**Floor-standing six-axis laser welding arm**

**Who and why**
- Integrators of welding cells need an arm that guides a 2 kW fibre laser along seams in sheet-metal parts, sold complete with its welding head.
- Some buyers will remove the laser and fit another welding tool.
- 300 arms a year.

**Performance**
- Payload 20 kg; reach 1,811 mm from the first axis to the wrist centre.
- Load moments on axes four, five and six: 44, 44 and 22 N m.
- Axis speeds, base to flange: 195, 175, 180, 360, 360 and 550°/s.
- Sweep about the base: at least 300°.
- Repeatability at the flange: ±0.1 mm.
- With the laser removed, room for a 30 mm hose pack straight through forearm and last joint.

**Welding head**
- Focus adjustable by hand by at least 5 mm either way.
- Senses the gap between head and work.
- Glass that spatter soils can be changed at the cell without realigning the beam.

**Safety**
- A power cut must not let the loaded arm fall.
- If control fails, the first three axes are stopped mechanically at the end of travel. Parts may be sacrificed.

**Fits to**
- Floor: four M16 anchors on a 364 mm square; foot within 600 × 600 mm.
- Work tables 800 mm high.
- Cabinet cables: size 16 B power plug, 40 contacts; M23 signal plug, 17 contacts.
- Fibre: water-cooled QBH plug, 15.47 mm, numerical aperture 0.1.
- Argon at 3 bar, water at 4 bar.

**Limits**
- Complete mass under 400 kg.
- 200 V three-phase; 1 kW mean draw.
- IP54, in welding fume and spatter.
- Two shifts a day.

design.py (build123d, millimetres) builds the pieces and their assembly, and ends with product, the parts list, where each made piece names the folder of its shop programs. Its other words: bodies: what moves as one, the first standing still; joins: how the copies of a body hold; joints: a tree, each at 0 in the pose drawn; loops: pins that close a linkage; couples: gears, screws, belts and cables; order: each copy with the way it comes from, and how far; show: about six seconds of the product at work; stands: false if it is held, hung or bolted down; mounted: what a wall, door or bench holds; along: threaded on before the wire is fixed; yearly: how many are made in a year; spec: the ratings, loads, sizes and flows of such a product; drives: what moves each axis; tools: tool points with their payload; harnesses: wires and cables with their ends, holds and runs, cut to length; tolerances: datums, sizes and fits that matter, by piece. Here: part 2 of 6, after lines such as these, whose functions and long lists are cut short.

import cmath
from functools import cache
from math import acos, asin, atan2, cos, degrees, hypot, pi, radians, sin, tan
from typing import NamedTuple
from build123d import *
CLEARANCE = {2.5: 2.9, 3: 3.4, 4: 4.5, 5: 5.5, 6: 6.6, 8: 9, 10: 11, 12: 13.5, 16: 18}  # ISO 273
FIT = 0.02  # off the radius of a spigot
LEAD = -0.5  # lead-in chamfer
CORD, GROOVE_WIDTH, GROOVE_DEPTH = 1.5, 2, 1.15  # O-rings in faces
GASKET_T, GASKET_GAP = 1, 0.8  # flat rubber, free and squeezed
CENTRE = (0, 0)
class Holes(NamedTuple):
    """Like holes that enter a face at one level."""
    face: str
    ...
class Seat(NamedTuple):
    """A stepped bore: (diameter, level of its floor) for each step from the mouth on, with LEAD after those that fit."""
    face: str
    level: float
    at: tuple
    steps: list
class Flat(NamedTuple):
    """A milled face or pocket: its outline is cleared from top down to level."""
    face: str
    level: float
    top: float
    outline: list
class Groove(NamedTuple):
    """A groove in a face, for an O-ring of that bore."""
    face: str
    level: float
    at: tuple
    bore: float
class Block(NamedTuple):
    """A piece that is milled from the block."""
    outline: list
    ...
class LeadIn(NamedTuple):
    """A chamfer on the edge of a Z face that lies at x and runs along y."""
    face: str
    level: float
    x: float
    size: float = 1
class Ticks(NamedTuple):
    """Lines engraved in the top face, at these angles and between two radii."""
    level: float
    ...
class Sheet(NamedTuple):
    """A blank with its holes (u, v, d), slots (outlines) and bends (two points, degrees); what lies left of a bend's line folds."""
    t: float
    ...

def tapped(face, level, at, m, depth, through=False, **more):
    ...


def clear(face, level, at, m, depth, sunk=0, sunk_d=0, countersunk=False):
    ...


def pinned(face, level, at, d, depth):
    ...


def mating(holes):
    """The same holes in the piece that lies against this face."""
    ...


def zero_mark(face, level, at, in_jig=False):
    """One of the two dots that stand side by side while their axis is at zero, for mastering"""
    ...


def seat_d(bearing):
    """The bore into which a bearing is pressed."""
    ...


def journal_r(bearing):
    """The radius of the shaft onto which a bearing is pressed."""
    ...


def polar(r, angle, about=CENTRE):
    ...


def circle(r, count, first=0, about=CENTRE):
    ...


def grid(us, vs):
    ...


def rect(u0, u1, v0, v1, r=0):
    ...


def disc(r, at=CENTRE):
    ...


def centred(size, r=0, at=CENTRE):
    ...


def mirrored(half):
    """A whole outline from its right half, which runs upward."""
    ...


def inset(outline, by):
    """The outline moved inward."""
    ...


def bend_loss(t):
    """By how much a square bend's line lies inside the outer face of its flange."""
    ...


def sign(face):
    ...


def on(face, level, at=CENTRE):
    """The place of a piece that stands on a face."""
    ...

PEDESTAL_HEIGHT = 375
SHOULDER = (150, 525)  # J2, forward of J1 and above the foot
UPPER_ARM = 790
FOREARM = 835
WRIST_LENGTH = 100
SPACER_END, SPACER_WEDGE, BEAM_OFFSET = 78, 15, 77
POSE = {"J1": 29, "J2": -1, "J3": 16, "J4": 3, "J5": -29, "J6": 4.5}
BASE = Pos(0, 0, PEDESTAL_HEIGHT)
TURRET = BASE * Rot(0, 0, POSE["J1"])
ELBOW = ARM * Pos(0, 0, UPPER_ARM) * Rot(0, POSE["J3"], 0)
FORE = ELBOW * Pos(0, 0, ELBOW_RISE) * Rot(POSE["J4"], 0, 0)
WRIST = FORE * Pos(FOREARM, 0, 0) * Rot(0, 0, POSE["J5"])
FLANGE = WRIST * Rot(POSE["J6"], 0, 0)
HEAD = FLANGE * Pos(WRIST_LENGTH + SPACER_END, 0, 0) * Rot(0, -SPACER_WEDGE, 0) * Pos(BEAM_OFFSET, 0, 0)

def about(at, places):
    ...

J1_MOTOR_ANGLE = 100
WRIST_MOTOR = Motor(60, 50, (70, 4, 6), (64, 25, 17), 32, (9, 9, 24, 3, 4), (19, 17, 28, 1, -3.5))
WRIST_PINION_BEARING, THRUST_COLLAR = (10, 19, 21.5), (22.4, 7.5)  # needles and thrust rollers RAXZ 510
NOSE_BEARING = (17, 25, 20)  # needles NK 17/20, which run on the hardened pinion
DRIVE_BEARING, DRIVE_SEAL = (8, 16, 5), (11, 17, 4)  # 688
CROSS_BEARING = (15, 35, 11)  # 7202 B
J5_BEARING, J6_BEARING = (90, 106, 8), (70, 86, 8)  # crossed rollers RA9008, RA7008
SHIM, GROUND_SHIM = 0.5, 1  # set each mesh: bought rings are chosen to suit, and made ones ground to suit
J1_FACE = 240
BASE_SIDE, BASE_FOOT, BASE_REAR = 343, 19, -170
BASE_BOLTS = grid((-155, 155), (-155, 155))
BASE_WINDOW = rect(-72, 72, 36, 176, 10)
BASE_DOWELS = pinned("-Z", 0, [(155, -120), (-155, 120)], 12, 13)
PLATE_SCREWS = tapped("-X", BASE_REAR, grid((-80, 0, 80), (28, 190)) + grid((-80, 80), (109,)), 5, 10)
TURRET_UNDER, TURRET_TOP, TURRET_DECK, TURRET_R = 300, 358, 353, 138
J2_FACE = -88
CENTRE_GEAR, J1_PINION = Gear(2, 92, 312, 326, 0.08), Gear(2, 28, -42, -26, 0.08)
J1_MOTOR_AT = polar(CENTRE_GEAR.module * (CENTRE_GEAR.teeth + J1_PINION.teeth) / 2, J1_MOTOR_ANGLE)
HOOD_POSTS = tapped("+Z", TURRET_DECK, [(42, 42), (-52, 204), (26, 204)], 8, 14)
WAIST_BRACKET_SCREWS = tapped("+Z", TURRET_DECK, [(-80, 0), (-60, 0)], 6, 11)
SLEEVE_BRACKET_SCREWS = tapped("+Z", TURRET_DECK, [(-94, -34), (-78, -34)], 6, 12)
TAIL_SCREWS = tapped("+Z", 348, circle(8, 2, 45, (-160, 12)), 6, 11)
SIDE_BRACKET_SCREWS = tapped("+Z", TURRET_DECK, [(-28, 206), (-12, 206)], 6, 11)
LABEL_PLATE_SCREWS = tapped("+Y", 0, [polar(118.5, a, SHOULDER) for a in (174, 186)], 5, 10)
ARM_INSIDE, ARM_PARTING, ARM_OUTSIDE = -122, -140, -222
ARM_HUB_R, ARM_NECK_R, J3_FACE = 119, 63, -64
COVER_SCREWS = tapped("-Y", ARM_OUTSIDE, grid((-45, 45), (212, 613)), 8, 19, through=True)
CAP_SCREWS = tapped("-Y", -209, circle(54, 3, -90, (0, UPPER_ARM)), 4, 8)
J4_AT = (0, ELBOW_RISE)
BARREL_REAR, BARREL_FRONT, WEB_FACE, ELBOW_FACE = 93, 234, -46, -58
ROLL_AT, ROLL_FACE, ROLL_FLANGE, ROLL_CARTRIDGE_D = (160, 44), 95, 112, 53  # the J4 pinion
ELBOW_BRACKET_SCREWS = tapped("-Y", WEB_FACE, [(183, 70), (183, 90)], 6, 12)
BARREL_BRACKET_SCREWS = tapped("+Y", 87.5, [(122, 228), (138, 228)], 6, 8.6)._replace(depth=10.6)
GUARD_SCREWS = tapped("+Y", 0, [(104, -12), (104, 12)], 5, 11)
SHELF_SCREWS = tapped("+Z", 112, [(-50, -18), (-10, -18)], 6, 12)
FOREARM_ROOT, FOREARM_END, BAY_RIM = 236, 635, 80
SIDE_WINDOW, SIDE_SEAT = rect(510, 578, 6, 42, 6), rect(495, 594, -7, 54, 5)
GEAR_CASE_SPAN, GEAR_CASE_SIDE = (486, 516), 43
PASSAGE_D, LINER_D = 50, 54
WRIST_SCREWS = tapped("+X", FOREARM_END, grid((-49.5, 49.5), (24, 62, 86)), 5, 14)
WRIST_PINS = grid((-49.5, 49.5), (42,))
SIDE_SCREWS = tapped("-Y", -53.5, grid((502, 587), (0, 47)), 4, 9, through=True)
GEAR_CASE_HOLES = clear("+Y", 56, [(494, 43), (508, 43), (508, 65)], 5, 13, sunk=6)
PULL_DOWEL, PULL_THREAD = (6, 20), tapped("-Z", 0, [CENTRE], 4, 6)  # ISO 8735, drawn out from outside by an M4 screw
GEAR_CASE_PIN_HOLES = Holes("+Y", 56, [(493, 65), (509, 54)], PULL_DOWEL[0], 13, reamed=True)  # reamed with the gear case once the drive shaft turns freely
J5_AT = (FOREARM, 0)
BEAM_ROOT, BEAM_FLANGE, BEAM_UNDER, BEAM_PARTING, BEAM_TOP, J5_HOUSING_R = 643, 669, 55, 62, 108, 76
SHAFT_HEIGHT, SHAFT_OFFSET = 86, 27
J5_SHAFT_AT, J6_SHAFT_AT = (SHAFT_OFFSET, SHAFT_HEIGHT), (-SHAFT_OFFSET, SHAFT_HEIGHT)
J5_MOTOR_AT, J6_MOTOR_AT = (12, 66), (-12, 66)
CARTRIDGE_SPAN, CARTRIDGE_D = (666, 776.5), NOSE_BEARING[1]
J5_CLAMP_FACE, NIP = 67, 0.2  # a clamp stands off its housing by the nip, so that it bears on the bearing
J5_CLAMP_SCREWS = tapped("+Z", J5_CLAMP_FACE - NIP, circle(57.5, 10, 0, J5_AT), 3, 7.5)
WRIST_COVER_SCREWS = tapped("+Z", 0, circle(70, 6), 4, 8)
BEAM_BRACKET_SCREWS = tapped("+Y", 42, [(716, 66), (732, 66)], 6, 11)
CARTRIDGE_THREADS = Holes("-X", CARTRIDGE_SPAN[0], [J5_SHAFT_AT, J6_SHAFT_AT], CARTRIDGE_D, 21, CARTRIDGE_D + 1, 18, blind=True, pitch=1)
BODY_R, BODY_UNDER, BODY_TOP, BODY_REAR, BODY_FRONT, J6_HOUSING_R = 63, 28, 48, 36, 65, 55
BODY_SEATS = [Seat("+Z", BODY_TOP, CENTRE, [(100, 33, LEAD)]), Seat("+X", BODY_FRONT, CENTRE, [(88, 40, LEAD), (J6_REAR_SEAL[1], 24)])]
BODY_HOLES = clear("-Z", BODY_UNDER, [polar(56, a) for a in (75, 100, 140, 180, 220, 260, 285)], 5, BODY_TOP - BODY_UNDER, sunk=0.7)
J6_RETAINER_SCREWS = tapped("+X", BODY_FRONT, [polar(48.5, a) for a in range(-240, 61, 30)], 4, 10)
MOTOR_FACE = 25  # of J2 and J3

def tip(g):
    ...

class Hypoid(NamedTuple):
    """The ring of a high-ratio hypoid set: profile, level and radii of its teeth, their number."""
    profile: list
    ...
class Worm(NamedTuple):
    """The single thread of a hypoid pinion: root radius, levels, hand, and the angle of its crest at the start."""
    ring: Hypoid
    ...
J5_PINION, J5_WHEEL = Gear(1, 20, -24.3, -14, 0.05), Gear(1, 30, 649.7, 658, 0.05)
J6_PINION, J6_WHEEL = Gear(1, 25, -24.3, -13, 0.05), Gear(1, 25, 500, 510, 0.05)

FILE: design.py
def motor_pinion_profile(g):
    return [(4.5, g.start, -0.3), (tip(g), g.start, -0.3), (tip(g), g.end, -0.3), (8, g.end, 0.5), (8, -9, -0.3), (4.5, -9, -0.3)]


J5_WHEEL_PROFILE = [(4, J5_WHEEL.start, -0.3), (tip(J5_WHEEL), J5_WHEEL.start, -0.3), (tip(J5_WHEEL), J5_WHEEL.end, -0.3), (8, J5_WHEEL.end, 0.5), (8, 660, -0.3), (4, 660, -0.3)]
DRIVE_BEARINGS = (490, GEAR_CASE_SPAN[1])
J6_WHEEL_PROFILE = [(4, 495, -0.3), (5.7, 495), (7, 496.3), (7, J6_WHEEL.start, 0.5), (tip(J6_WHEEL), J6_WHEEL.start, -0.3), (tip(J6_WHEEL), J6_WHEEL.end, -0.3),
                    (7, J6_WHEEL.end, 0.5), (7, 514.6), (5.7, 515.9), (4, 515.9, -0.3)]
DRIVE_R = journal_r(DRIVE_BEARING)
DRIVE_SHAFT_PROFILE = [(0, 490.5), (DRIVE_R, 490.5, LEAD), (DRIVE_R, 521), (DRIVE_SEAL[0] / 2, 521, LEAD), (DRIVE_SEAL[0] / 2, 641, -1.2),
                       (4 - FIT, 641), (4 - FIT, 655, LEAD), (0, 655)]  # the key passes inside the seal's lip
DRIVE_KEYS, SMALL_KEY = (505, 649), (2, 8)  # DIN 6885 A 2 x 2 x 8
J6_DRIVE_TILT = 14  # to pass under the front of the bay
COUPLING_PROFILE = rect(4, 7, 642, 666, -0.3)
GEAR_CASE_OUTLINE = [(-43.3, 36, 4), (GEAR_CASE_SIDE, 36, 1), (GEAR_CASE_SIDE, 72, 4), (20, 102.3, 8), (-43.3, 102.3, 16.3)]
GEAR_LID_OUTLINE = [(-43.3, 36, 4), (20, 36, 4), *GEAR_CASE_OUTLINE[3:]]
GEAR_CASE_WALL, GEAR_LID = 495, 527
GEAR_CASE_SEATS = [Seat("+Z", GEAR_CASE_SPAN[1], J6_SHAFT_AT, [(28.6, GEAR_CASE_WALL), (DRIVE_BEARING[1], DRIVE_BEARINGS[0], -0.3), (12, 489.6)]),
                   Seat("+Z", GEAR_CASE_SPAN[1], J6_MOTOR_AT, [(28.6, 488)]), Seat("-Z", GEAR_CASE_SPAN[0], J6_MOTOR_AT, [(WRIST_MOTOR.pilot, 488.5, LEAD)])]
GEAR_LID_SEATS = [Seat("-Z", GEAR_CASE_SPAN[1], J6_SHAFT_AT, [(DRIVE_BEARING[1], 521.2, -0.3), (13, GEAR_LID - DRIVE_SEAL[2] + 1)]),
                  Seat("+Z", GEAR_LID, J6_SHAFT_AT, [(DRIVE_SEAL[1], GEAR_LID - DRIVE_SEAL[2], LEAD)])]
GEAR_CASE_PLUG_HOLES = tapped("+Y", GEAR_CASE_OUTLINE[-1][1], grid((-7,), (494, 510)), 6, 9, through=True)._replace(depth=26)  # grease in and out, under the forearm cover
GEAR_LID_SCREWS = tapped("+Z", GEAR_CASE_SPAN[1], [(-36, 56), (2, 92), (4, 46)], 3, 9)
GEAR_LID_HOLES = clear("+Z", GEAR_LID, GEAR_LID_SCREWS.at, 3, GEAR_LID - GEAR_CASE_SPAN[1], sunk=6.4)
GEAR_LID_PINS = [(-26, 44), (12, 78)]
GEAR_CASE_DOWELS = Holes("+Z", GEAR_CASE_SPAN[1], GEAR_LID_PINS, 3, 6, blind=True, reamed=True)
GEAR_LID_DOWELS = Holes("-Z", GEAR_CASE_SPAN[1], GEAR_LID_PINS, 3, 6, blind=True, reamed=True)
J6_MOTOR_SCREWS = tapped("-Z", GEAR_CASE_SPAN[0], about(J6_MOTOR_AT, WRIST_MOTOR.holes), 4, 11)
GEAR_CASE_SCREWS = tapped("+X", GEAR_CASE_SIDE, [(z, x) for x, z in GEAR_CASE_HOLES.at], 5, 11)
GEAR_CASE_PINS = pinned("+X", GEAR_CASE_SIDE, [(z, x) for x, z in GEAR_CASE_PIN_HOLES.at], PULL_DOWEL[0], 9)
MOTOR_PLATE_OUTLINE = [(0, 51, 29), (25.5, 15, 1), (55, 15, 2), (56, BEAM_PARTING), (55.2, 94, 16), (42, BEAM_TOP, 16)]
MOTOR_PLATE_SEATS = [Seat("-Z", FOREARM_END, J5_MOTOR_AT, [(WRIST_MOTOR.pilot, FOREARM_END + 3, LEAD), (25, BEAM_ROOT + 1)]),
                     Seat("-Z", FOREARM_END, J6_SHAFT_AT, [(DRIVE_SEAL[1], FOREARM_END + DRIVE_SEAL[2] + 0.2, LEAD), (15, BEAM_ROOT + 1)])]
J5_MOTOR_GROOVE = Groove("-Z", FOREARM_END, J5_MOTOR_AT, WRIST_MOTOR.o_ring)
J5_MOTOR_SCREWS = tapped("-Z", FOREARM_END, about(J5_MOTOR_AT, WRIST_MOTOR.holes), 4, 8, through=True)
MOTOR_PLATE_HOLES = clear("-Z", FOREARM_END, WRIST_SCREWS.at, 5, 8)
MOTOR_PLATE_DOWELS = Holes("-Z", FOREARM_END, WRIST_PINS, 4, 8, reamed=True)
# A pinion's thrust, 4.1 kN at most, goes through the thread of its cartridge. Turning the cartridge sets the mesh, and the threaded ring jams it.
# The nose bearing takes the radial load close behind the teeth: at peak torque they lift by 0.05.
CARTRIDGE_REAR, CUP_R, SKIRT_R = 673, seat_d(WRIST_PINION_BEARING) / 2, THRUST_COLLAR[0] / 2 + 0.2
CARTRIDGE_COLLAR, CARTRIDGE_FRONT = CARTRIDGE_REAR + 9, CARTRIDGE_SPAN[1] - 1 - NOSE_BEARING[2]
PINION_NUT_FACE, PINION_SHOULDER = CARTRIDGE_REAR + 0.5, 718.5
WRIST_PINION_BEARINGS = (on("+Z", PINION_NUT_FACE), on("-Z", PINION_SHOULDER))
COLLAR_SEATS = (PINION_NUT_FACE + THRUST_COLLAR[1], PINION_SHOULDER - THRUST_COLLAR[1])
CARTRIDGE_PROFILE = [(SKIRT_R, CARTRIDGE_REAR), (CARTRIDGE_THREADS.thread / 2, CARTRIDGE_REAR, LEAD), (CARTRIDGE_THREADS.thread / 2, CARTRIDGE_COLLAR), (12.2, CARTRIDGE_COLLAR),
                     (12.2, CARTRIDGE_COLLAR + 2), (CARTRIDGE_D / 2 - FIT, CARTRIDGE_COLLAR + 2), (CARTRIDGE_D / 2 - FIT, CARTRIDGE_FRONT, -0.3), (SKIRT_R, CARTRIDGE_FRONT),
                     (SKIRT_R, COLLAR_SEATS[1]), (CUP_R, COLLAR_SEATS[1], -0.3), (CUP_R, COLLAR_SEATS[0], -0.3), (SKIRT_R, COLLAR_SEATS[0])]
CARTRIDGE_RING = [(10, CARTRIDGE_SPAN[0]), (CARTRIDGE_THREADS.thread / 2, CARTRIDGE_SPAN[0], LEAD), (CARTRIDGE_THREADS.thread / 2, CARTRIDGE_REAR, LEAD), (10, CARTRIDGE_REAR)]
CARTRIDGE_RING_SLOT, CARTRIDGE_SLOT = (Flat("-Z", level + 1.5, level, rect(-2, 2, -18, 18, 2)) for level in (CARTRIDGE_SPAN[0], CARTRIDGE_REAR))
J5_RING = Hypoid([(22, 63), (42 - FIT, 63, LEAD), (42 - FIT, J5_CLAMP_FACE + SHIM), (49.5, J5_CLAMP_FACE + SHIM), (49.5, 70.6, 0.5), (60, 70.6), (60, 77.8), (47, 77.8), (47, 75.4),
                  (43.5, 75.4), (43.5, 72, 1), (22, 72)], 77.8, (47, 60), 50, SHAFT_OFFSET, -1)
CROSS_SEAT_R, CROSS_R, CROSS_BEARINGS = seat_d(CROSS_BEARING) / 2, journal_r(CROSS_BEARING), (47, 60)
CROSS_SHIMS = (CROSS_BEARINGS[0] - SHIM, CROSS_BEARINGS[1] + CROSS_BEARING[2])
J6_RING = Hypoid([(6, CROSS_SHIMS[1] + SHIM), (10, CROSS_SHIMS[1] + SHIM), (10, 72), (12, 73), (42, 73), (42, 79.8), (32, 79.8), (32, 77), (13, 77), (13, 83), (6, 83)],
                 79.8, (32, 42), 57, SHAFT_OFFSET, 1)
J5_WORM, J6_WORM = Worm(J5_RING, 8, 778, 796.5, 1, 270), Worm(J6_RING, 6, 801, 818, -1, 298)
J5_TAIL, J6_TAIL, PINION_TAIL = 650, 656, 10  # the locknut's thread begins where the keyed tail ends
J5_NECK, J6_NECK = [(7.7, J5_WORM.start)], [(8, 778), (8, 797.5), (5.8, J6_WORM.start)]
WRIST_PINION_END = tapped("-Z", J5_TAIL, [CENTRE], 3, 8)
J5_HUB_RECESS = (21.5, 42, 62.6, 66.8)
J5_HUB_PROFILE = [(CROSS_SEAT_R, 46.5, LEAD), (50 - FIT, 46.5, LEAD), (50 - FIT, BODY_TOP), (BODY_R, BODY_TOP, LEAD), (BODY_R, 54, LEAD), (47.5, 54), (47.5, 59, LEAD), (45, 59),
                  (45, 66.8, LEAD), (J5_HUB_RECESS[0], 66.8), (J5_HUB_RECESS[0], 71, LEAD), (CROSS_SEAT_R, 71, LEAD), (CROSS_SEAT_R, 60), (15, 60), (15, 58), (CROSS_SEAT_R, 58)]
J5_HUB_HOLES = [tapped("-Z", BODY_TOP, BODY_HOLES.at, 5, 6, through=True), tapped("+Z", 62.6, circle(35, 8), 4, 10)]
HUB_MARK = zero_mark("+X", BODY_R, (0, BODY_TOP + 3), in_jig=True)
J5_RING_HOLES = clear("+Z", 72, J5_HUB_HOLES[1].at, 4, 9, sunk=4.4)
J5_CLAMP = Sheet(3, disc(63.7), [(0, 0, 101)])
J5_CLAMP_HOLES = clear("+Z", 3, about((-FOREARM, 0), J5_CLAMP_SCREWS.at), 3, 3, countersunk=True)
# The cross shaft takes up to 69 N m from its ring gear by a ground hexagon that is 0.03 tight across its flats, and gives it to the bevel gear by a bolted flange.
CROSS_SHAFT_PROFILE = [(0, 34.5), (26, 34.5, LEAD), (26, 39.5, LEAD), (CROSS_R, 39.5, 0.8), (CROSS_R, 81, LEAD), (5.3, 81), (5.3, 83), (6, 83), (6, 89, -0.7), (0, 89)]
J6_RING_FLATS, CROSS_HEXAGON_SPAN = 12.7, (70.5, 81)
CROSS_FLATS = J6_RING_FLATS + 0.03
CROSS_SHAFT_HOLES = clear("-Z", 34.5, circle(19, 8), 5, 5, countersunk=True)
DRIVING_BEVEL_SCREWS = tapped("-Z", 39.5, CROSS_SHAFT_HOLES.at, 5, 6, through=True)
BEVEL_MODULE, BEVEL_TEETH, BEVEL_FACE, BEVEL_BACKLASH = 1.5, (64, 56), 8, 0.02  # 1.6 minutes of arc at the flange
BEVEL_BACKS = ([(45, 45.5), (12, 45.5), (10, 46.2), (10, CROSS_SHIMS[0]), (CROSS_R + FIT, CROSS_SHIMS[0]), (CROSS_R + FIT, 39.5, -1), (39.5, 39.5)],
               [(39, 51), (39, 66), (37.5, 67), (37.5, 70), (35, 70), (35, 57.8), (27.2, 57.8), (27.2, 50), (34.7, 50), (34.7, 43.8)])
BEVEL_HOLES = clear("-Z", 50, circle(31, 6), 4, 7.8)
J6_SEAT = 70  # where the flange's bearing begins
J6_PILOT, J6_HOUSING_FACE = BODY_SEATS[1].steps[0][0], J6_SEAT + 5
J6_SHIM = Sheet(GROUND_SHIM, disc(53), [(0, 0, J6_PILOT + 0.4), *[(*at, CLEARANCE[4]) for at in J6_RETAINER_SCREWS.at]])
J6_HOUSING_PROFILE = [(40.5, 60, LEAD), (J6_PILOT / 2 - 0.01, 60, LEAD), (J6_PILOT / 2 - 0.01, BODY_FRONT + GROUND_SHIM), (53, BODY_FRONT + GROUND_SHIM, -0.3), (53, J6_HOUSING_FACE, -0.3),
                      (J6_BEARING[1] / 2, J6_HOUSING_FACE, LEAD), (J6_BEARING[1] / 2, J6_SEAT), (40.5, J6_SEAT)]
J6_HOUSING_HOLES = clear("+Z", J6_HOUSING_FACE, J6_RETAINER_SCREWS.at, 4, J6_HOUSING_FACE - BODY_FRONT - GROUND_SHIM)
RETAINER_PROFILE = [(J6_BEARING[1] / 2, J6_HOUSING_FACE + NIP, LEAD), (53, J6_HOUSING_FACE + NIP, -0.3), (53, 80), (51, 86, LEAD), (41.5, 86, LEAD), (41.5, 78), (J6_BEARING[1] / 2, 78)]
RETAINER_HOLES = clear("+Z", 86, J6_RETAINER_SCREWS.at, 4, 86 - J6_HOUSING_FACE - NIP, sunk=4.5, sunk_d=9)
FLANGE_PROFILE = [(PASSAGE_D / 2, 35, LEAD), (27, 35, LEAD), (27, 58), (35, 58, LEAD), (35, 78), (37.5, 78), (37.5, 88, -1), (32.5, 88), (32.5, WRIST_LENGTH, LEAD),
                  (PASSAGE_D / 2, WRIST_LENGTH, LEAD)]
FLANGE_CIRCLE = 28.5
RETAINER_MARK, FLANGE_MARK = zero_mark("+Z", RETAINER_HOLES.level, (0, 45)), zero_mark("+Z", 88, (0, 34.6))
FLANGE_HOLES = [tapped("-Z", 58, BEVEL_HOLES.at, 4, 10), tapped("+Z", WRIST_LENGTH, circle(FLANGE_CIRCLE, 10), 4, 8),
                Holes("+Z", WRIST_LENGTH, [(0, FLANGE_CIRCLE)], 4, 6, blind=True, reamed=True)]
WRIST_LID = Sheet(2, disc(75), [(*at, CLEARANCE[4]) for at in WRIST_COVER_SCREWS.at])
WRIST_GASKET = Sheet(GASKET_T, disc(75), [(0, 0, 129), *[(*at, CLEARANCE[4]) for at in WRIST_COVER_SCREWS.at]])
SIDE_PLATE = Sheet(2, inset(SIDE_SEAT, 0.6), [(*at, CLEARANCE[4]) for at in SIDE_SCREWS.at])

# Where the drives stand
J1_GEARBOX = Pos(0, 0, J1_FACE)
J2_GEARBOX, J3_GEARBOX = on("+Y", J2_FACE), on("+Y", J3_FACE, (0, UPPER_ARM))
J2_FLANGE, J3_FLANGE = TURRET * on("+Y", 0, SHOULDER), ELBOW * on("+Y", 0)
J1_MOTOR, J2_MOTOR, J3_MOTOR = TURRET * on("+Z", TURRET_DECK, J1_MOTOR_AT), J2_FLANGE * Pos(0, 0, MOTOR_FACE), J3_FLANGE * Pos(0, 0, MOTOR_FACE)
J4_MOTOR, J5_MOTOR, J6_MOTOR = ELBOW * on("-Z", ROLL_FACE, ROLL_AT), FORE * on("-X", FOREARM_END, J5_MOTOR_AT), FORE * on("-X", GEAR_CASE_SPAN[0], J6_MOTOR_AT)
J4_LINE, ROLL_LINE = ELBOW * on("+X", 0, J4_AT), ELBOW * on("+Z", 0, ROLL_AT)
FORE_LINE, J5_LINE, J6_LINE, TOOL_LINE = FORE * on("+X", 0), FORE * on("+Z", 0, J5_AT), WRIST * on("+X", 0), FLANGE * on("+X", 0)
MESH = degrees(atan2(SHAFT_HEIGHT - J5_MOTOR_AT[1], SHAFT_OFFSET - J5_MOTOR_AT[0]))
J1_ROTOR, SUN = J1_MOTOR * Rot(Z=J1_MOTOR_ANGLE + 180), TURRET * Rot(Z=J1_MOTOR_ANGLE + 180 / CENTRE_GEAR.teeth)
J5_ROTOR, J5_SHAFT = J5_MOTOR * Rot(Z=-MESH), FORE * on("+X", 0, J5_SHAFT_AT) * Rot(Z=MESH + 180 + 180 / J5_WHEEL.teeth)
J6_ROTOR, J6_SHAFT = J6_MOTOR * Rot(Z=MESH + 180), FORE * on("+X", 0, J6_SHAFT_AT) * Rot(Z=180 / J6_WHEEL.teeth - MESH)
BEVEL_RATIO = -BEVEL_TEETH[1] / BEVEL_TEETH[0]
CROSS_SHAFT = WRIST * Rot(Z=180 / BEVEL_TEETH[0] + BEVEL_RATIO * POSE["J6"])

# ---------------------------------------------------------------- Pedestal

ANCHORS = grid((-182, 182), (-182, 182))
FOOT_PLATE = Sheet(12, rect(-255, 255, -255, 255, 2), [(*at, CLEARANCE[16]) for at in ANCHORS])
ANCHOR_RISE = FOOT_PLATE.t + 3  # the anchors hold in the floor, which is their host, and are drawn down to it
TOP_PLATE = Sheet(16, rect(-188, 188, -188, 188, 2), [(0, 0, 40)])
TOP_PLATE_HOLES = tapped("+Z", TOP_PLATE.t, BASE_BOLTS, 16, TOP_PLATE.t, through=True)
TOP_PLATE_DOWELS = mating(BASE_DOWELS)._replace(level=TOP_PLATE.t, depth=11)
PEDESTAL_TIE_HOLE = tapped("+Y", 188, [(-170, TOP_PLATE.t / 2)], 6, 8)
COLUMN_SIDE, COLUMN_WALL, COLUMN_CORNER = 200, 8, 16
COLUMN_HEIGHT = PEDESTAL_HEIGHT - FOOT_PLATE.t - TOP_PLATE.t
GUSSET = Sheet(8, [(0, 0), (148, 0), (84, COLUMN_HEIGHT), (0, COLUMN_HEIGHT)], base=(40, 40))
GUSSET_PLACES = [Rot(Z=a) * on("-Y", y + GUSSET.t / 2, (COLUMN_SIDE / 2, FOOT_PLATE.t)) for a in (0, 90, 180, 270) for y in (-79, 79)]

# ---------------------------------------------------------------- Connector plate

PLATE_T = 3
PLATE = BASE * on("+X", BASE_REAR - GASKET_GAP - PLATE_T)
# Bulkhead housing of size 16 B with a 40-way EEE insert (2.5 mm contacts, 16 A, 500 V, and a leading earth contact at each end), and an M23 flange socket
POWER_SOCKET_AT, POWER_FLANGE, POWER_CUT_OUT, POWER_BOLTS, POWER_HEIGHT = (16, 57), (113, 43, 4), (82, 35), grid((-51.5, 51.5), (-16, 16)), 29
POWER_CONTACTS = grid([7 * (k - 4.5) for k in range(10)], [6.8 * (k - 1.5) for k in range(4)])
POWER_EARTH_CONTACTS = grid((-38, 38), (0,))
SIGNAL_SOCKET_AT, SIGNAL_FLANGE, SIGNAL_CUT_OUT, SIGNAL_BOLTS, SIGNAL_THREAD = (-57, 57), (26, 26, 3), 20, grid((-9.9, 9.9), (-9.9, 9.9)), 23
SIGNAL_CONTACTS = circle(6.2, 11, 90) + circle(3, 5, 90) + [CENTRE]
BATTERY_AT, BATTERY_CASE, BATTERY_DEPTH, CELL_SIZE = (-10, 156), rect(-63, 63, -28, 28, 4), 29, (26, 50)  # IEC R14
CELL_PLACES = [Pos(26.5 * (k - 1.5), 0, -2 - CELL_SIZE[0] / 2) * Rot(X=90 - 180 * (k % 2)) for k in range(4)]
BATTERY_LEAD_AT = (-10, 160)
EARTH_STUDS, EARTH_WASHER, COVER_WASHER = [(62, 110), (62, 134), (-36, 90)], (6.4, 11, 0.7), (8.4, 15, 0.8)  # for socket, base and upper arm; DIN 6798 A
BOARD_AT, BOARD_SIZE, BOARD_RISE = (-4, 128), (104, 48), 8
BOARD_HOLES = grid((-47, 47), (-19, 19))
BASE_BRACKET_LEVEL = 94

SOCKET_SCREWS = tapped("-Z", 0, about(POWER_SOCKET_AT, POWER_BOLTS), 4, PLATE_T, through=True)
SIGNAL_SCREWS = tapped("-Z", 0, about(SIGNAL_SOCKET_AT, SIGNAL_BOLTS), 2.5, PLATE_T, through=True)
BATTERY_SCREWS = tapped("-Z", 0, about(BATTERY_AT, [(-26.5, 0), (26.5, 0)]), 3, PLATE_T, through=True)
BATTERY_LID_SCREWS = tapped("-Z", -BATTERY_DEPTH, [(-58, 0), (58, 0)], 3, 8)
STANDOFF_HOLES = tapped("-Z", 0, about(BOARD_AT, BOARD_HOLES), 3, PLATE_T, through=True)
PLATE_BOLTS = clear("-Z", 0, [*grid((-8, 8), (BASE_BRACKET_LEVEL,)), *EARTH_STUDS], 6, PLATE_T)
CONNECTOR_PLATE = Sheet(PLATE_T, rect(-89, 89, 20, 198, 6),
                        [*[(*at, CLEARANCE[5]) for at in PLATE_SCREWS.at], *[(*at, PLATE_BOLTS.d) for at in PLATE_BOLTS.at], (*SIGNAL_SOCKET_AT, SIGNAL_CUT_OUT), (*BATTERY_LEAD_AT, 10.4)],
                        [centred(POWER_CUT_OUT, 2, POWER_SOCKET_AT)], base=(0, 100))
PLATE_GASKET = Sheet(GASKET_T, CONNECTOR_PLATE.outline, [(*at, CLEARANCE[5]) for at in PLATE_SCREWS.at], [BASE_WINDOW])

# ---------------------------------------------------------------- Covers, guards and cable brackets


def angle_bracket(t, half, foot, leg, holes, more=()):
    """A foot along -x and an upright leg, waisted for a cable tie, whose outer face is x = 0."""
    line = -bend_loss(t)
    end = line + leg - bend_loss(t)
    side = [(-foot, -half, 4), (end - 18, -half, 1), (end - 18, 4 - half, 1), (end - 8, 4 - half, 1), (end - 8, -half, 1), (end, -half, 4)]
    return Sheet(t, side + [(u, -v, r) for u, v, r in side[::-1]], [(*at, CLEARANCE[6]) for at in holes], (),
                 [((line + u, half + 1), (line + u, -half - 1), angle) for u, angle in (*more, (0, 90))], (4 - foot, 0))


BRACKET_HOLES = grid((-18,), (-8, 8))
CONDUIT_BRACKET_LEG, WAIST_BRACKET_LEG, BASE_BRACKET_LEG, ELBOW_BRACKET_LEG = 66, 48, 125, 63
CONDUIT_SLOTS = [rect(u - 2, u + 2, -5, 5, 1.5) for u in (21, 49)]
CONDUIT_BRACKET = angle_bracket(3, 16, 27, CONDUIT_BRACKET_LEG, BRACKET_HOLES)._replace(outline=rect(-27, CONDUIT_BRACKET_LEG - 2 * bend_loss(3), -16, 16, 4), slots=CONDUIT_SLOTS)
BASE_BRACKET = angle_bracket(3, 16, 25, BASE_BRACKET_LEG, grid((-17,), (-8, 8)))
WAIST_BRACKET_FACE = -17
WAIST_BRACKET = angle_bracket(3, 14, 72, WAIST_BRACKET_LEG, about((-WAIST_BRACKET_FACE, 0), WAIST_BRACKET_SCREWS.at))
SLEEVE_BRACKET = angle_bracket(3, 18, 41, 83, grid((-32,), (-8, 8)), [(40, -125)])
ELBOW_BRACKET_FACE = 230
ELBOW_BRACKET = angle_bracket(3, 19, 57, ELBOW_BRACKET_LEG, grid((ELBOW_BRACKET_SCREWS.at[0][0] - ELBOW_BRACKET_FACE,), (-10, 10)))


def bracket_on(holes, angle, bracket=CONDUIT_BRACKET):
    """The place of a bracket on its two tapped holes."""
    (a, b), (c, d) = holes.at
    return on(holes.face, holes.level, ((a + c) / 2, (b + d) / 2)) * Rot(Z=angle) * Pos(-bracket.holes[0][0], 0)


WAIST_PLACE, SLEEVE_PLACE = TURRET * Pos(WAIST_BRACKET_FACE, 0, TURRET_DECK), TURRET * bracket_on(SLEEVE_BRACKET_SCREWS, -90, SLEEVE_BRACKET)
ELBOW_BRACKET_PLACE = ELBOW * on("+Y", WEB_FACE - ELBOW_BRACKET.t, (ELBOW_BRACKET_FACE, 80))
CONDUIT_PLACES = [TURRET * bracket_on(TAIL_SCREWS, 135), TURRET * bracket_on(SIDE_BRACKET_SCREWS, 90), ELBOW * bracket_on(BARREL_BRACKET_SCREWS, -90),
                  FORE * bracket_on(BEAM_BRACKET_SCREWS, -90)]

COVER_T, COVER_HALF, COVER_HEIGHT, COVER_WING, COVER_SPAN = 2, 26, 40, 57, (178, 657)
COVER_FOLD = COVER_HALF - bend_loss(COVER_T)
COVER_KNEE = COVER_FOLD + COVER_HEIGHT - 2 * bend_loss(COVER_T)
COVER_EDGE = COVER_KNEE + COVER_WING - COVER_HALF + COVER_T - bend_loss(COVER_T)
COVER_INSIDE = ARM_OUTSIDE - COVER_HEIGHT + COVER_T
COVER_ENDS, TIE_SPREAD, TIE_SIZE = (106, 733), 16, (4.8, 1.3)
CUFF_TIES, CUFF_R, BUNDLE_TIES, BUNDLE_R = (135, 159, 678, 705), 18, (258, 568), 8.9  # two ties grip the cuff of each sleeve, two the bundle between
TIE_LEVELS = CUFF_TIES + BUNDLE_TIES
HARNESS_COVER = Sheet(COVER_T, mirrored([(38, COVER_ENDS[0], 5), (38, 165, 4), (20, 173, 2), (20, COVER_SPAN[0]), (COVER_EDGE, COVER_SPAN[0], 6), (COVER_EDGE, COVER_SPAN[1], 6),
                                         (20, COVER_SPAN[1]), (20, 663, 2), (38, 671, 4), (38, COVER_ENDS[1], 5)]),
                      [(x / 45 * (COVER_EDGE - COVER_WING + 45), z + step * (1 if z < 400 else -1), d) for x, z in COVER_SCREWS.at for step, d in ((0, CLEARANCE[8]), (21, 7))]
                      + [(*at, 3.5) for at in grid((-31, -22, 22, 31), (COVER_ENDS[0] + 10, COVER_ENDS[1] - 10))],
                      [rect(u - 1.2, u + 1.2, z - 3, z + 3, 1) for u, z in grid((-TIE_SPREAD - 0.65, TIE_SPREAD + 0.65), TIE_LEVELS)],
                      [(*[(side * u, z) for z in (COVER_SPAN[1] + 1, COVER_SPAN[0] - 1)[::side]], angle) for u, angle in ((COVER_KNEE, 90), (COVER_FOLD, -90)) for side in (1, -1)], (0, 400))
ARM_CAP = Sheet(2, disc(58.6), [(u, v - UPPER_ARM, CLEARANCE[4]) for u, v in CAP_SCREWS.at])
LABEL_PLATE = Sheet(3, [(-108, 462, 2), (36, 462, 3), (38, 548, 3), (8, 548, 3), (4, 539, 3), (-80, 539, 3)], [(*at, CLEARANCE[5]) for at in LABEL_PLATE_SCREWS.at], base=(0, 500))

GUARD_T, GUARD_FRONT, GUARD_WIDTH, GUARD_SPAN = 3, 205, 150, (-62, 26)
GUARD_RELIEF = 2 * GUARD_T
GUARD_SILL = GUARD_SPAN[0] + GUARD_RELIEF
GUARD_FOLDS = (bend_loss(GUARD_T), GUARD_WIDTH - bend_loss(GUARD_T), GUARD_SPAN[0] + bend_loss(GUARD_T))


def guard_side(x):
    """Where a point of the guard's near side lies in the blank."""
    return 2 * bend_loss(GUARD_T) + x - GUARD_FRONT


J4_GUARD = Sheet(GUARD_T, [(guard_side(94), GUARD_SPAN[1], 4), (guard_side(94), -22, 4), (guard_side(130), -22, 2), (guard_side(130), GUARD_SILL, 1), (GUARD_RELIEF, GUARD_SILL),
                           (GUARD_RELIEF, GUARD_FOLDS[2] - 100, 4), (GUARD_WIDTH - GUARD_RELIEF, GUARD_FOLDS[2] - 100, 4), (GUARD_WIDTH - GUARD_RELIEF, GUARD_SILL),
                           (GUARD_FOLDS[1] + 76, GUARD_SILL, 2), (GUARD_FOLDS[1] + 76, GUARD_SPAN[1], 4)], [(guard_side(x), z, CLEARANCE[5]) for x, z in GUARD_SCREWS.at], (),
                 [((GUARD_WIDTH - GUARD_RELIEF + 0.5, GUARD_FOLDS[2]), (GUARD_RELIEF - 0.5, GUARD_FOLDS[2]), -90), ((GUARD_FOLDS[1], GUARD_SPAN[1] + 1), (GUARD_FOLDS[1], GUARD_SILL - 0.5), -90),
                  ((GUARD_FOLDS[0], GUARD_SILL - 0.5), (GUARD_FOLDS[0], GUARD_SPAN[1] + 1), -90)], (70, 0))
SHELF = Sheet(6, rect(-74, 2, -35, 30, 3), [*[(*at, CLEARANCE[6]) for at in SHELF_SCREWS.at], (-56, 16, 9), (-16, 16, 9)], base=(-30, 0))

HOOD_WALL, HOOD_RIM, HOOD_TOP, HOOD_DRAFT = 2, 476, 642, tan(radians(3))
HOOD_PLAN = rect(-100, 248, 8, 262, 26)
HOOD_ROOF = [(-130, 400), (280, 400), (280, 520, 10), (214, 606, 40), (150, 606, 40), (70, HOOD_TOP, 40), (-66, HOOD_TOP, 14), (-130, 588, 10)]
HOOD_NOTCH = Flat("-Y", 34, 7, rect(46, 260, HOOD_RIM - 8, HOOD_TOP + 8))
POST_LENGTH = HOOD_TOP - HOOD_WALL - TURRET_DECK
POST_PROFILE = [(0, -12), (4, -12, -0.8), (4, -2.5), (3.1, -2.5), (3.1, 0), (8, 0, LEAD), (8, POST_LENGTH, LEAD), (0, POST_LENGTH)]
POST_HOLE, POST_TOMMY_HOLE = tapped("+Z", POST_LENGTH, [CENTRE], 6, 12), Holes("+X", 8, [(0, POST_LENGTH - 30)], 6, 16)
HOOD_HOLES = Holes("+Z", HOOD_TOP, HOOD_POSTS.at, 8, HOOD_WALL)

# ---------------------------------------------------------------- Laser head


def chamfered(half_x, half_y, c=5):
    return rect(-half_x, half_x, -half_y, half_y, -c)


ADAPTER_FACE, CLOCKING = WRIST_LENGTH + 11, 45
ADAPTER_PROFILE = [(10, WRIST_LENGTH - 4, LEAD), (PASSAGE_D / 2 - FIT, WRIST_LENGTH - 4, LEAD), (PASSAGE_D / 2 - FIT, WRIST_LENGTH), (33.5, WRIST_LENGTH, -0.3),
                   (33.5, ADAPTER_FACE, -0.3), (10, ADAPTER_FACE, LEAD)]
ADAPTER_HOLES = [clear("+Z", ADAPTER_FACE, FLANGE_HOLES[1].at, 4, 11, sunk=5, sunk_d=7.5), tapped("+Z", ADAPTER_FACE, circle(19, 4), 6, 15, through=True),
                 Holes("+Z", ADAPTER_FACE, FLANGE_HOLES[2].at, 4, 11, reamed=True), pinned("+Z", ADAPTER_FACE, [polar(19, CLOCKING)], 4, 6)]
SPACER_R, SPACER_TIP = 28.5, WRIST_LENGTH + SPACER_END + 9
SPACER_PROFILE = [(0, ADAPTER_FACE - 4), (10 - FIT, ADAPTER_FACE - 4, LEAD), (10 - FIT, ADAPTER_FACE), (SPACER_R, ADAPTER_FACE, LEAD), (SPACER_R, SPACER_TIP), (0, SPACER_TIP)]
SPACER_FACE = Pos(0, 0, WRIST_LENGTH + SPACER_END) * Rot(X=-SPACER_WEDGE)
SPACER_HOLES = clear("+Z", SPACER_TIP, ADAPTER_HOLES[1].at, 6, SPACER_TIP - ADAPTER_FACE, sunk=28)
SPACER_SCREWS = tapped("+Z", 0, grid((-14, 14), (-14, 14)), 6, 13)
SPACER_PIN_HOLE, SPACER_DOWELS = pinned("-Z", ADAPTER_FACE, ADAPTER_HOLES[3].at, 4, 8), pinned("+Z", 0, grid((-9, 9), (0,)), 4, 6)
HEAD_BACK, HEAD_PLATE_BACK = -31, -43
BRACKET_CORNERS = grid((-29, 29), (-31, 25))
BRACKET_DOWELS, PLATE_DOWELS = pinned("+Z", HEAD_PLATE_BACK, grid((-25, 25), (-3,)), 4, 6), pinned("+Z", HEAD_BACK, grid((0,), (10, -36)), 4, 6)
HEAD_BRACKET = Block(mirrored([(37, -39, 5), (37, -22, 3), (31, -16, 6), (31, 10, 6), (37, 16, 3), (37, 33, 5)]), -BEAM_OFFSET, HEAD_PLATE_BACK, [],
                     [clear("+Z", HEAD_PLATE_BACK, SPACER_SCREWS.at, 6, HEAD_PLATE_BACK + BEAM_OFFSET, sunk=20), clear("-Z", -BEAM_OFFSET, BRACKET_CORNERS, 5, HEAD_PLATE_BACK + BEAM_OFFSET, sunk=19),
                      pinned("-Z", -BEAM_OFFSET, SPACER_DOWELS.at, 4, 6), BRACKET_DOWELS, *[Holes(face, sign(face) * 37, grid((-30, 23), (-50,)), 5, 3, blind=True) for face in ("-X", "+X")]])
HEAD_MOUNTS = [grid((-13, 13), (-12,)), grid((-13, 13), (-100,))]
PLATE_EDGE_HOLE = tapped("-X", -30, [(-62, (HEAD_BACK + HEAD_PLATE_BACK) / 2)], 5, 10)
HEAD_PLATE = Block(mirrored([(30, -112, 4), (30, -52, 6), (36, -44, 4), (36, 32, 5)]), HEAD_PLATE_BACK, HEAD_BACK, [],
                   [tapped("-Z", HEAD_PLATE_BACK, BRACKET_CORNERS, 5, 12, through=True), clear("-Z", HEAD_PLATE_BACK, HEAD_MOUNTS[0] + HEAD_MOUNTS[1], 5, 12, sunk=7),
                    mating(BRACKET_DOWELS), PLATE_DOWELS, PLATE_EDGE_HOLE])

GAS_END, WINDOW_END, FOCUS_END, COLLIMATOR_END, UPPER_END, FIBRE_END, HEAD_TOP = -182, -158, -130, -48, 22, 64, 92
UPPER_BOLTS, FOCUS_BOLTS, LOWER_BOLTS = [(0, -20), (0, 20), (-18.5, 0)], grid((-22, 22), (-22, 22)), grid((-9, 9), (-25, 25))
DRAWER_HEIGHT, DRAWER_FRONT, DRAWER_HALF, DRAWER_LOCK = 18, 7, 14, 13
GLASS_D, GLASS_T, LENS_D, LENS_EDGE, BARREL_TOP = 24, 2, 30, 4, 6
# The fibre ends in the collimator's focus, and the beam is focused STAND_OFF below the nozzle with the dial at its middle tick.
# A lens's principal plane lies PRINCIPAL inside the face of its rim, the pair's twice that above its middle. Every bore passes a fibre of NA 0.1.
COLLIMATOR_F, FOCUS_F, PRINCIPAL, NOZZLE_TIP, STAND_OFF = 100, 200, 1, -297, 6
COLLIMATOR_LENSES = (-12, -4)
FIBRE_FACE = (sum(COLLIMATOR_LENSES) + LENS_EDGE) / 2 + 2 * PRINCIPAL + COLLIMATOR_F
FOCUS_LENS = NOZZLE_TIP - STAND_OFF + FOCUS_F - PRINCIPAL
DIAL_LEVEL, DIAL_THROW, DIAL_D, CARRIAGE_D, CARRIAGE_FLOOR = -87, 7, 20, 38, -118
# A dowel and a diamond pin in the top of each block centre the next one on the beam.
UPPER_PINS, FOCUS_PINS, LOWER_PINS = grid((-11,), (-20, 20)), [(-26.5, 12), (26.5, -12)], [(12, -18.5), (-12, 18.5)]
BLOCK_DOWELS = {level: pinned("+Z", level, at, 3, 5) for level, at in
                ((FIBRE_END, UPPER_PINS), (UPPER_END, UPPER_PINS), (COLLIMATOR_END, FOCUS_PINS), (FOCUS_END, LOWER_PINS), (WINDOW_END, LOWER_PINS))}
NECK = rect(-36, 36, FOCUS_END - 4, FOCUS_END + 9, 3.2)
WATER_WAYS, PLATE_SIDE, FOCUS_SEAT, COOLER_SIDE = (-14, 14), -34, -28, -44
SENSOR_SIDE, SENSOR_TOP, SENSOR_SHIFT = 34, 54, 14
SENSOR_CORNERS, SENSOR_BOLTS = grid((-24, 24), (-40, 0)), [(20, -5), (-3, -35)]
SENSOR_BOARD_SIZE, SENSOR_BOARD_AT, SENSOR_BOARD_HOLES = (38, 38), (0, -20), [(-15, -15), (15, 15)]


def drawer_outline(half_x, half_y, play=0):
    front, side = half_x - DRAWER_FRONT + play, DRAWER_HALF - play
    return [(play - DRAWER_HALF, -side, 6), (front, -side, 3.2), (front, -half_y, 0.5), (half_x, -half_y, -5), (half_x, half_y, -5), (front, half_y, 0.5), (front, side, 3.2), (play - DRAWER_HALF, side, 6)]


def drawer_groove(top):
    """Its ring is stretched onto the inner wall, and so stays in while the drawer is out."""
    return Groove("-Z", top - DRAWER_HEIGHT, CENTRE, 22)


def drawer_slot(half_x, half_y, top):
    front = half_x - DRAWER_FRONT
    side = [(-DRAWER_HALF, -DRAWER_HALF, 6), (front, -DRAWER_HALF, 3.2), (front, -half_y - 7, 6), (half_x + 5, -half_y - 7, 6)]
    return Flat("+Z", top - DRAWER_HEIGHT, top, side + [(u, -v, r) for u, v, r in side[::-1]])


UPPER_SIZE, LOWER_SIZE = (24, 26), (31, 33)
FIBRE_BLOCK = Block(chamfered(*UPPER_SIZE), FIBRE_END, HEAD_TOP, [],
                    [clear("+Z", HEAD_TOP, UPPER_BOLTS, 4, 28, sunk=5), Holes("+Z", HEAD_TOP, [CENTRE], 19, 14, 20, 11, blind=True, pitch=1),
                     tapped("-Y", -UPPER_SIZE[1], grid(WATER_WAYS, (76,)), 5, 6)._replace(depth=13), tapped("-X", -UPPER_SIZE[0], [(-14, 76)], 4, 6.5)._replace(depth=38),
                     Holes("-Z", FIBRE_END, [CENTRE], 16, 15), mating(BLOCK_DOWELS[FIBRE_END])], lead_ins=[LeadIn("-Z", FIBRE_END, UPPER_SIZE[0])])
UPPER_BLOCK = Block(chamfered(*UPPER_SIZE), UPPER_END, FIBRE_END, [],
                    [clear("+Z", FIBRE_END, UPPER_BOLTS, 4, 42), Holes("-Z", UPPER_END, [CENTRE], 20, 24), clear("-Y", -UPPER_SIZE[1], [(DRAWER_LOCK - 2, FIBRE_END - 11)], 4, 12),
                     BLOCK_DOWELS[FIBRE_END], mating(BLOCK_DOWELS[UPPER_END])],
                    [drawer_slot(*UPPER_SIZE, FIBRE_END)], lead_ins=[LeadIn("+Z", FIBRE_END - DRAWER_HEIGHT, UPPER_SIZE[0])])
COLLIMATOR_BLOCK = Block(chamfered(-HEAD_BACK, SENSOR_SIDE), COLLIMATOR_END, UPPER_END, [Seat("-Z", COLLIMATOR_END, CENTRE, [(44.2, COLLIMATOR_END + 3.6), (36, BARREL_TOP + GROOVE_DEPTH, LEAD)])],
                         [tapped("+Z", UPPER_END, UPPER_BOLTS, 4, 8), Holes("+Z", UPPER_END, [CENTRE], 24, 16), tapped("-Z", COLLIMATOR_END, FOCUS_BOLTS, 5, 12),
                          tapped("-X", HEAD_BACK, HEAD_MOUNTS[0], 5, 9), tapped("-Y", PLATE_SIDE, grid((-22, 22), (-28, 10)), 3, 8), tapped("+Y", SENSOR_SIDE, SENSOR_BOLTS, 3, 6),
                          pinned("-X", HEAD_BACK, PLATE_DOWELS.at, 4, 6), BLOCK_DOWELS[UPPER_END], mating(BLOCK_DOWELS[COLLIMATOR_END])],
                         [Flat("+X", -HEAD_BACK - 0.5, 1 - HEAD_BACK, [(-24, 10, 3.5), (-24, -36, 3.5), (28, 10, 3.5)])], [Groove("+Z", UPPER_END, CENTRE, 26)])
FOCUS_BLOCK = Block(chamfered(-HEAD_BACK, 30), FOCUS_END, COLLIMATOR_END,
                    [Seat("+Z", COLLIMATOR_END, CENTRE, [(CARRIAGE_D, CARRIAGE_FLOOR, LEAD)]), Seat("+X", -HEAD_BACK, (0, DIAL_LEVEL), [(DIAL_D, 15, LEAD)])],
                    [clear("-Z", FOCUS_END, FOCUS_BOLTS, 5, 82, sunk=32), Holes("-Z", FOCUS_END, [CENTRE], 20, 4), tapped("-Z", FOCUS_END, LOWER_BOLTS, 4, 10),
                     tapped("-X", HEAD_BACK, HEAD_MOUNTS[1], 5, 9), tapped("+X", -HEAD_BACK, circle(16, 3, 90, (0, DIAL_LEVEL)), 3, 6),
                     tapped("-Y", FOCUS_SEAT, grid((-12, 12), (-106.5,)), 3, 8.5), Holes("+Z", CARRIAGE_FLOOR, [CENTRE], 24, 8, blind=True), BLOCK_DOWELS[COLLIMATOR_END], mating(BLOCK_DOWELS[FOCUS_END]),
                     *[Holes(face, level, grid(us, (FOCUS_END + 4.5,)), 2.5, 1.5, blind=True) for face, level, us in (("-Y", -29, (-16, 0, 16)), ("+X", 30, (-10, 10)))]],
                    [Flat("-Y", FOCUS_SEAT, -31, rect(-24, 24, -112, -70, 4)), Flat("+X", 30, 32, rect(-18, 18, -62, -53, 4)), Flat("-Y", -29, -31, NECK), Flat("+Y", 29, 31, NECK), Flat("+X", 30, 32, NECK)],
                    [Groove("+Z", COLLIMATOR_END, CENTRE, 45)], [LeadIn("-Z", FOCUS_END, 30)])
WINDOW_BLOCK = Block(chamfered(*LOWER_SIZE), WINDOW_END, FOCUS_END, [],
                     [clear("+Z", FOCUS_END, LOWER_BOLTS, 4, 28), Holes("-Z", WINDOW_END, [CENTRE], 20, 10), clear("-Y", -LOWER_SIZE[1], [(DRAWER_LOCK + 3, FOCUS_END - 11)], 4, 19),
                      BLOCK_DOWELS[FOCUS_END], mating(BLOCK_DOWELS[WINDOW_END])],
                     [drawer_slot(*LOWER_SIZE, FOCUS_END)], lead_ins=[LeadIn("+Z", FOCUS_END - DRAWER_HEIGHT, LOWER_SIZE[0])])
GAS_BLOCK = Block(chamfered(29, 31), GAS_END, WINDOW_END, [],
                  [clear("-Z", GAS_END, LOWER_BOLTS, 4, 24, sunk=10), Holes("-Z", GAS_END, [CENTRE], 19, 12, 20, 9, blind=True, pitch=1), tapped("+Y", 31, [(0, -165)], 5, 6, through=True)._replace(depth=24),
                   Holes("+Z", WINDOW_END, [CENTRE], 16, 13), BLOCK_DOWELS[WINDOW_END], Holes("-Y", -31, grid((-16, 16), (-164,)), 3, 3, blind=True)],
                  grooves=[Groove("+Z", WINDOW_END, CENTRE, 26), Groove("-Z", GAS_END, CENTRE, 26)])
GAS_CONE = [(0, GAS_END), (24, GAS_END), (41, GAS_END + 17), (41, WINDOW_END), (0, WINDOW_END)]
COOLER = Block(rect(-27, 27, -40, 20, 2), 0, PLATE_SIDE - COOLER_SIDE, [],
               [clear("+Z", 10, COLLIMATOR_BLOCK.holes[4].at, 3, 10, sunk=3.4), Holes("+Z", 9, [(0, -8)], 8, 1.5, blind=True),
                *[tapped(face, level, grid(WATER_WAYS, (5,)), 5, 6)._replace(depth=31) for face, level in (("+Y", 20), ("-Y", -40))]], [Flat("+Z", 9, 10, rect(-7, 7, -45, 25, 3.2))])
FOCUS_COOLER = Block(rect(-23.5, 23.5, -111.5, -92, 4), 0, FOCUS_SEAT - COOLER_SIDE, [],
                     [clear("+Z", 16, FOCUS_BLOCK.holes[5].at, 3, 16, sunk=3.4), tapped("+Y", -92, grid(WATER_WAYS, (11,)), 5, 5.5)._replace(depth=9),
                      tapped("-X", -23.5, [(-100, 11)], 4, 6.5)._replace(depth=38)])
SENSOR_BOX = Block(rect(-28, 28, -44, 7, 4), 0, SENSOR_TOP - SENSOR_SIDE, [],
                   [tapped("+Z", 20, SENSOR_CORNERS, 3, 7), clear("+Z", 4, [(SENSOR_SHIFT - x, z) for x, z in SENSOR_BOLTS], 3, 4),
                    tapped("+Z", 4, about(SENSOR_BOARD_AT, SENSOR_BOARD_HOLES), 3, 4, through=True),
                    tapped("+Y", 7, [(-12, 12)], 10, 6, through=True), Holes("-Y", -44, [(4, 12)], 4, 4)],
                   [Flat("+Z", 4, 20, rect(-21, 21, -41, 1, 3.2))])
SENSOR_LID = Sheet(2, SENSOR_BOX.outline, [(*at, CLEARANCE[3]) for at in SENSOR_CORNERS], base=SENSOR_BOARD_AT)
SENSOR = HEAD * on("+Y", SENSOR_SIDE, (SENSOR_SHIFT, 0)) * Rot(Z=180)
SENSOR_RISE = 3
HEAD_MOUNT, COOLER_PLACE, FOCUS_COOLER_PLACE = HEAD * on("+X", 0), HEAD * on("-Y", PLATE_SIDE), HEAD * on("-Y", FOCUS_SEAT)
MOUNT_DOWELS = [(TOOL_LINE * SPACER_FACE, SPACER_DOWELS), (HEAD_MOUNT, BRACKET_DOWELS), (HEAD_MOUNT, PLATE_DOWELS)]
BARREL_PROFILE = [(14, COLLIMATOR_END, LEAD), (21, COLLIMATOR_END, -0.3), (21, COLLIMATOR_END + 3, -0.3), (18 - FIT, COLLIMATOR_END + 3), (18 - FIT, BARREL_TOP, -0.3), (16, BARREL_TOP),
                  (16, -2), (LENS_D / 2 + 0.05, -2), (LENS_D / 2 + 0.05, -12), (14, -12)]
LENS_SPACER, LENS_RING = rect(14, LENS_D / 2, 0, 4), [(14, 0), (16, 0, LEAD), (16, 4, LEAD), (14, 4)]
LENS_RING_SLOT = Flat("+Z", 3, 4, rect(-1, 1, -19, 19, 1))
CARRIAGE_THREAD = (FOCUS_LENS - 6, FOCUS_LENS + 1.5)
CARRIAGE_PROFILE = [(16, CARRIAGE_THREAD[0]), (CARRIAGE_D / 2 - 0.03, CARRIAGE_THREAD[0], LEAD), (CARRIAGE_D / 2 - 0.03, DIAL_LEVEL - 2.03), (15.3, DIAL_LEVEL - 2.03), (15.3, DIAL_LEVEL + 2.03),
                    (CARRIAGE_D / 2 - 0.03, DIAL_LEVEL + 2.03), (CARRIAGE_D / 2 - 0.03, -73, LEAD), (14, -73, LEAD), (14, FOCUS_LENS + LENS_EDGE), (LENS_D / 2 + 0.05, FOCUS_LENS + LENS_EDGE),
                    (LENS_D / 2 + 0.05, CARRIAGE_THREAD[1]), (16, CARRIAGE_THREAD[1])]
DIAL_R = DIAL_D / 2 - 0.03
DIAL_PROFILE = [(0, 19.6), (DIAL_R, 19.6, LEAD), (DIAL_R, 27), (8.8, 27), (8.8, 29), (DIAL_R, 29), (DIAL_R, 31.05), (12, 31.05), (12, 32.45), (10, 32.45), (10, 41, -1), (0, 41)]
DIAL_PIN_HOLE = pinned("-Z", 19.6, [(DIAL_THROW, 0)], 4, 6)
DIAL_INDEX, BEZEL_TICKS = Ticks(41, (3, 8.5), [0]), Ticks(35, (10.5, 12.4), [degrees(asin(shift / DIAL_THROW)) for shift in range(-6, 7, 2)])  # a tick for each 2 mm of focus
BEZEL_PROFILE = [(12.2, 31), (20, 31), (20, 35, LEAD), (10.2, 35), (10.2, 32.5), (12.2, 32.5)]
BEZEL_HOLES = clear("+Z", 35, about((0, -DIAL_LEVEL), FOCUS_BLOCK.holes[4].at), 3, 4, countersunk=True)
DIAL = HEAD * on("+X", 0, (0, DIAL_LEVEL))
# QBH, 15.47 mm, with a bayonet: the lock ring stays on the socket, the plug's two lugs pass its slots, and after a quarter turn its thread draws them home.
# The contact band, insulated by its sleeve, bridges the plug's two interlock rings only when the plug is home; the source cannot fire before.
QBH_D, QBH_BORE, QBH_RINGS = 15.47, 15.5, (FIBRE_FACE + 39.5, FIBRE_FACE + 46.5)
SOCKET_TOP, SLEEVE_FLOOR, SLEEVE_D, BAND_R = FIBRE_FACE + 56, 128, 21, 8.4
SOCKET_THREADS, PLUG_COLLAR = [(20, 82, 90), (32, 142, SOCKET_TOP)], SOCKET_TOP + 6
BAND_SPAN = (QBH_RINGS[0] - 3.5, QBH_RINGS[1] + 3.5)
SOCKET_PROFILE = [(QBH_BORE / 2, 82), (10, 82, -0.7), (10, 90), (9.2, 90), (9.2, HEAD_TOP), (21, HEAD_TOP, -1), (21, 140, LEAD), (15.2, 140), (15.2, 142), (16, 142), (16, SOCKET_TOP, -0.7),
                  (SLEEVE_D / 2, SOCKET_TOP, -0.3), (SLEEVE_D / 2, SLEEVE_FLOOR), (QBH_BORE / 2, SLEEVE_FLOOR, LEAD)]
CONTACT_SLEEVE = [(7.9, SLEEVE_FLOOR), (SLEEVE_D / 2 + 0.03, SLEEVE_FLOOR, LEAD), (SLEEVE_D / 2 + 0.03, SOCKET_TOP - GROOVE_DEPTH), (7.9, SOCKET_TOP - GROOVE_DEPTH, LEAD)]
CONTACT_GROOVE = rect(7, BAND_R, *BAND_SPAN)
BAND_BACK = [(BAND_R, BAND_SPAN[0]), *[corner for z in QBH_RINGS for corner in ((BAND_R, z - 2.5), (QBH_BORE / 2, z), (BAND_R, z + 2.5))], (BAND_R, BAND_SPAN[1])]
BAND_PROFILE = BAND_BACK + [(r - 0.15, z) for r, z in BAND_BACK[::-1]]
LOCK_RING_TOP, PLUG_R, PLUG_LUGS = 178, 12.5, (5, 15)  # the lugs' width and reach
LOCK_RING_PROFILE = [(16, 140.5), (23, 140.5, -1), (23, LOCK_RING_TOP, -3), (PLUG_R + 0.2, LOCK_RING_TOP, LEAD), (PLUG_R + 0.2, PLUG_COLLAR), (16, PLUG_COLLAR)]
LOCK_RING_SLOT = Flat("+Z", PLUG_COLLAR - 0.3, LOCK_RING_TOP, rect(-16, 16, -5, 5, 5))
FIBRE_PLUG_PROFILE = [(0, FIBRE_FACE), (QBH_D / 2, FIBRE_FACE, -1), (QBH_D / 2, SOCKET_TOP), (PLUG_R, SOCKET_TOP), (PLUG_R, LOCK_RING_TOP + 2, -1), (11, LOCK_RING_TOP + 2), (11, 222, -1),
                      (9, 222), (9, 262), (5, 290), (0, 290)]
PLUG_PORTS, PLUG_JACKET, PLUG_PORT_TOP, PLUG_WATER_WAY = grid((0,), (-15.5, 15.5)), 217, 245, 4  # push-in ports for 6 mm hose
HOLDER_PROFILE = [(6, -215), (14, -215, -0.7), (14, -207), (13.2, -207), (13.2, -205), (21, -205, -3), (21, GAS_END, LEAD),
                  (9.2, GAS_END), (9.2, -180), (10, -180), (10, -174, -0.7), (7, -174), (7, -190), (6, -192)]
INSULATOR_PROFILE = [(6, -238), (10, -238), (10, -230), (12.5, -230), (12.5, -215), (5.5, -215), (5.5, -229), (6, -229)]
RING_NUT_PROFILE = [(10.2, -235), (16.5, -235, -1.5), (16.5, -206, LEAD), (14, -206), (14, -218), (12.6, -218), (12.6, -230), (10.2, -230)]
NOZZLE_PROFILE = [(2.5, NOZZLE_TIP), (4.5, NOZZLE_TIP, 1), (8, -252), (11, -243), (11, -238, LEAD), (5.2, -238), (5.2, -236), (6, -236), (6, -230.5, -0.7), (4.25, -230.5),
                  (4.25, -258), (3, -258.5), (3, -286), (2.5, -286.2)]
FITTING_LENGTH = 17
GROMMET_PROFILE = [(1, -4), (2.6, -4, -0.4), (2.6, -3), (2, -3), (2, 0), (3.5, 0), (3.5, 1.2, 0.5), (1, 1.2)]
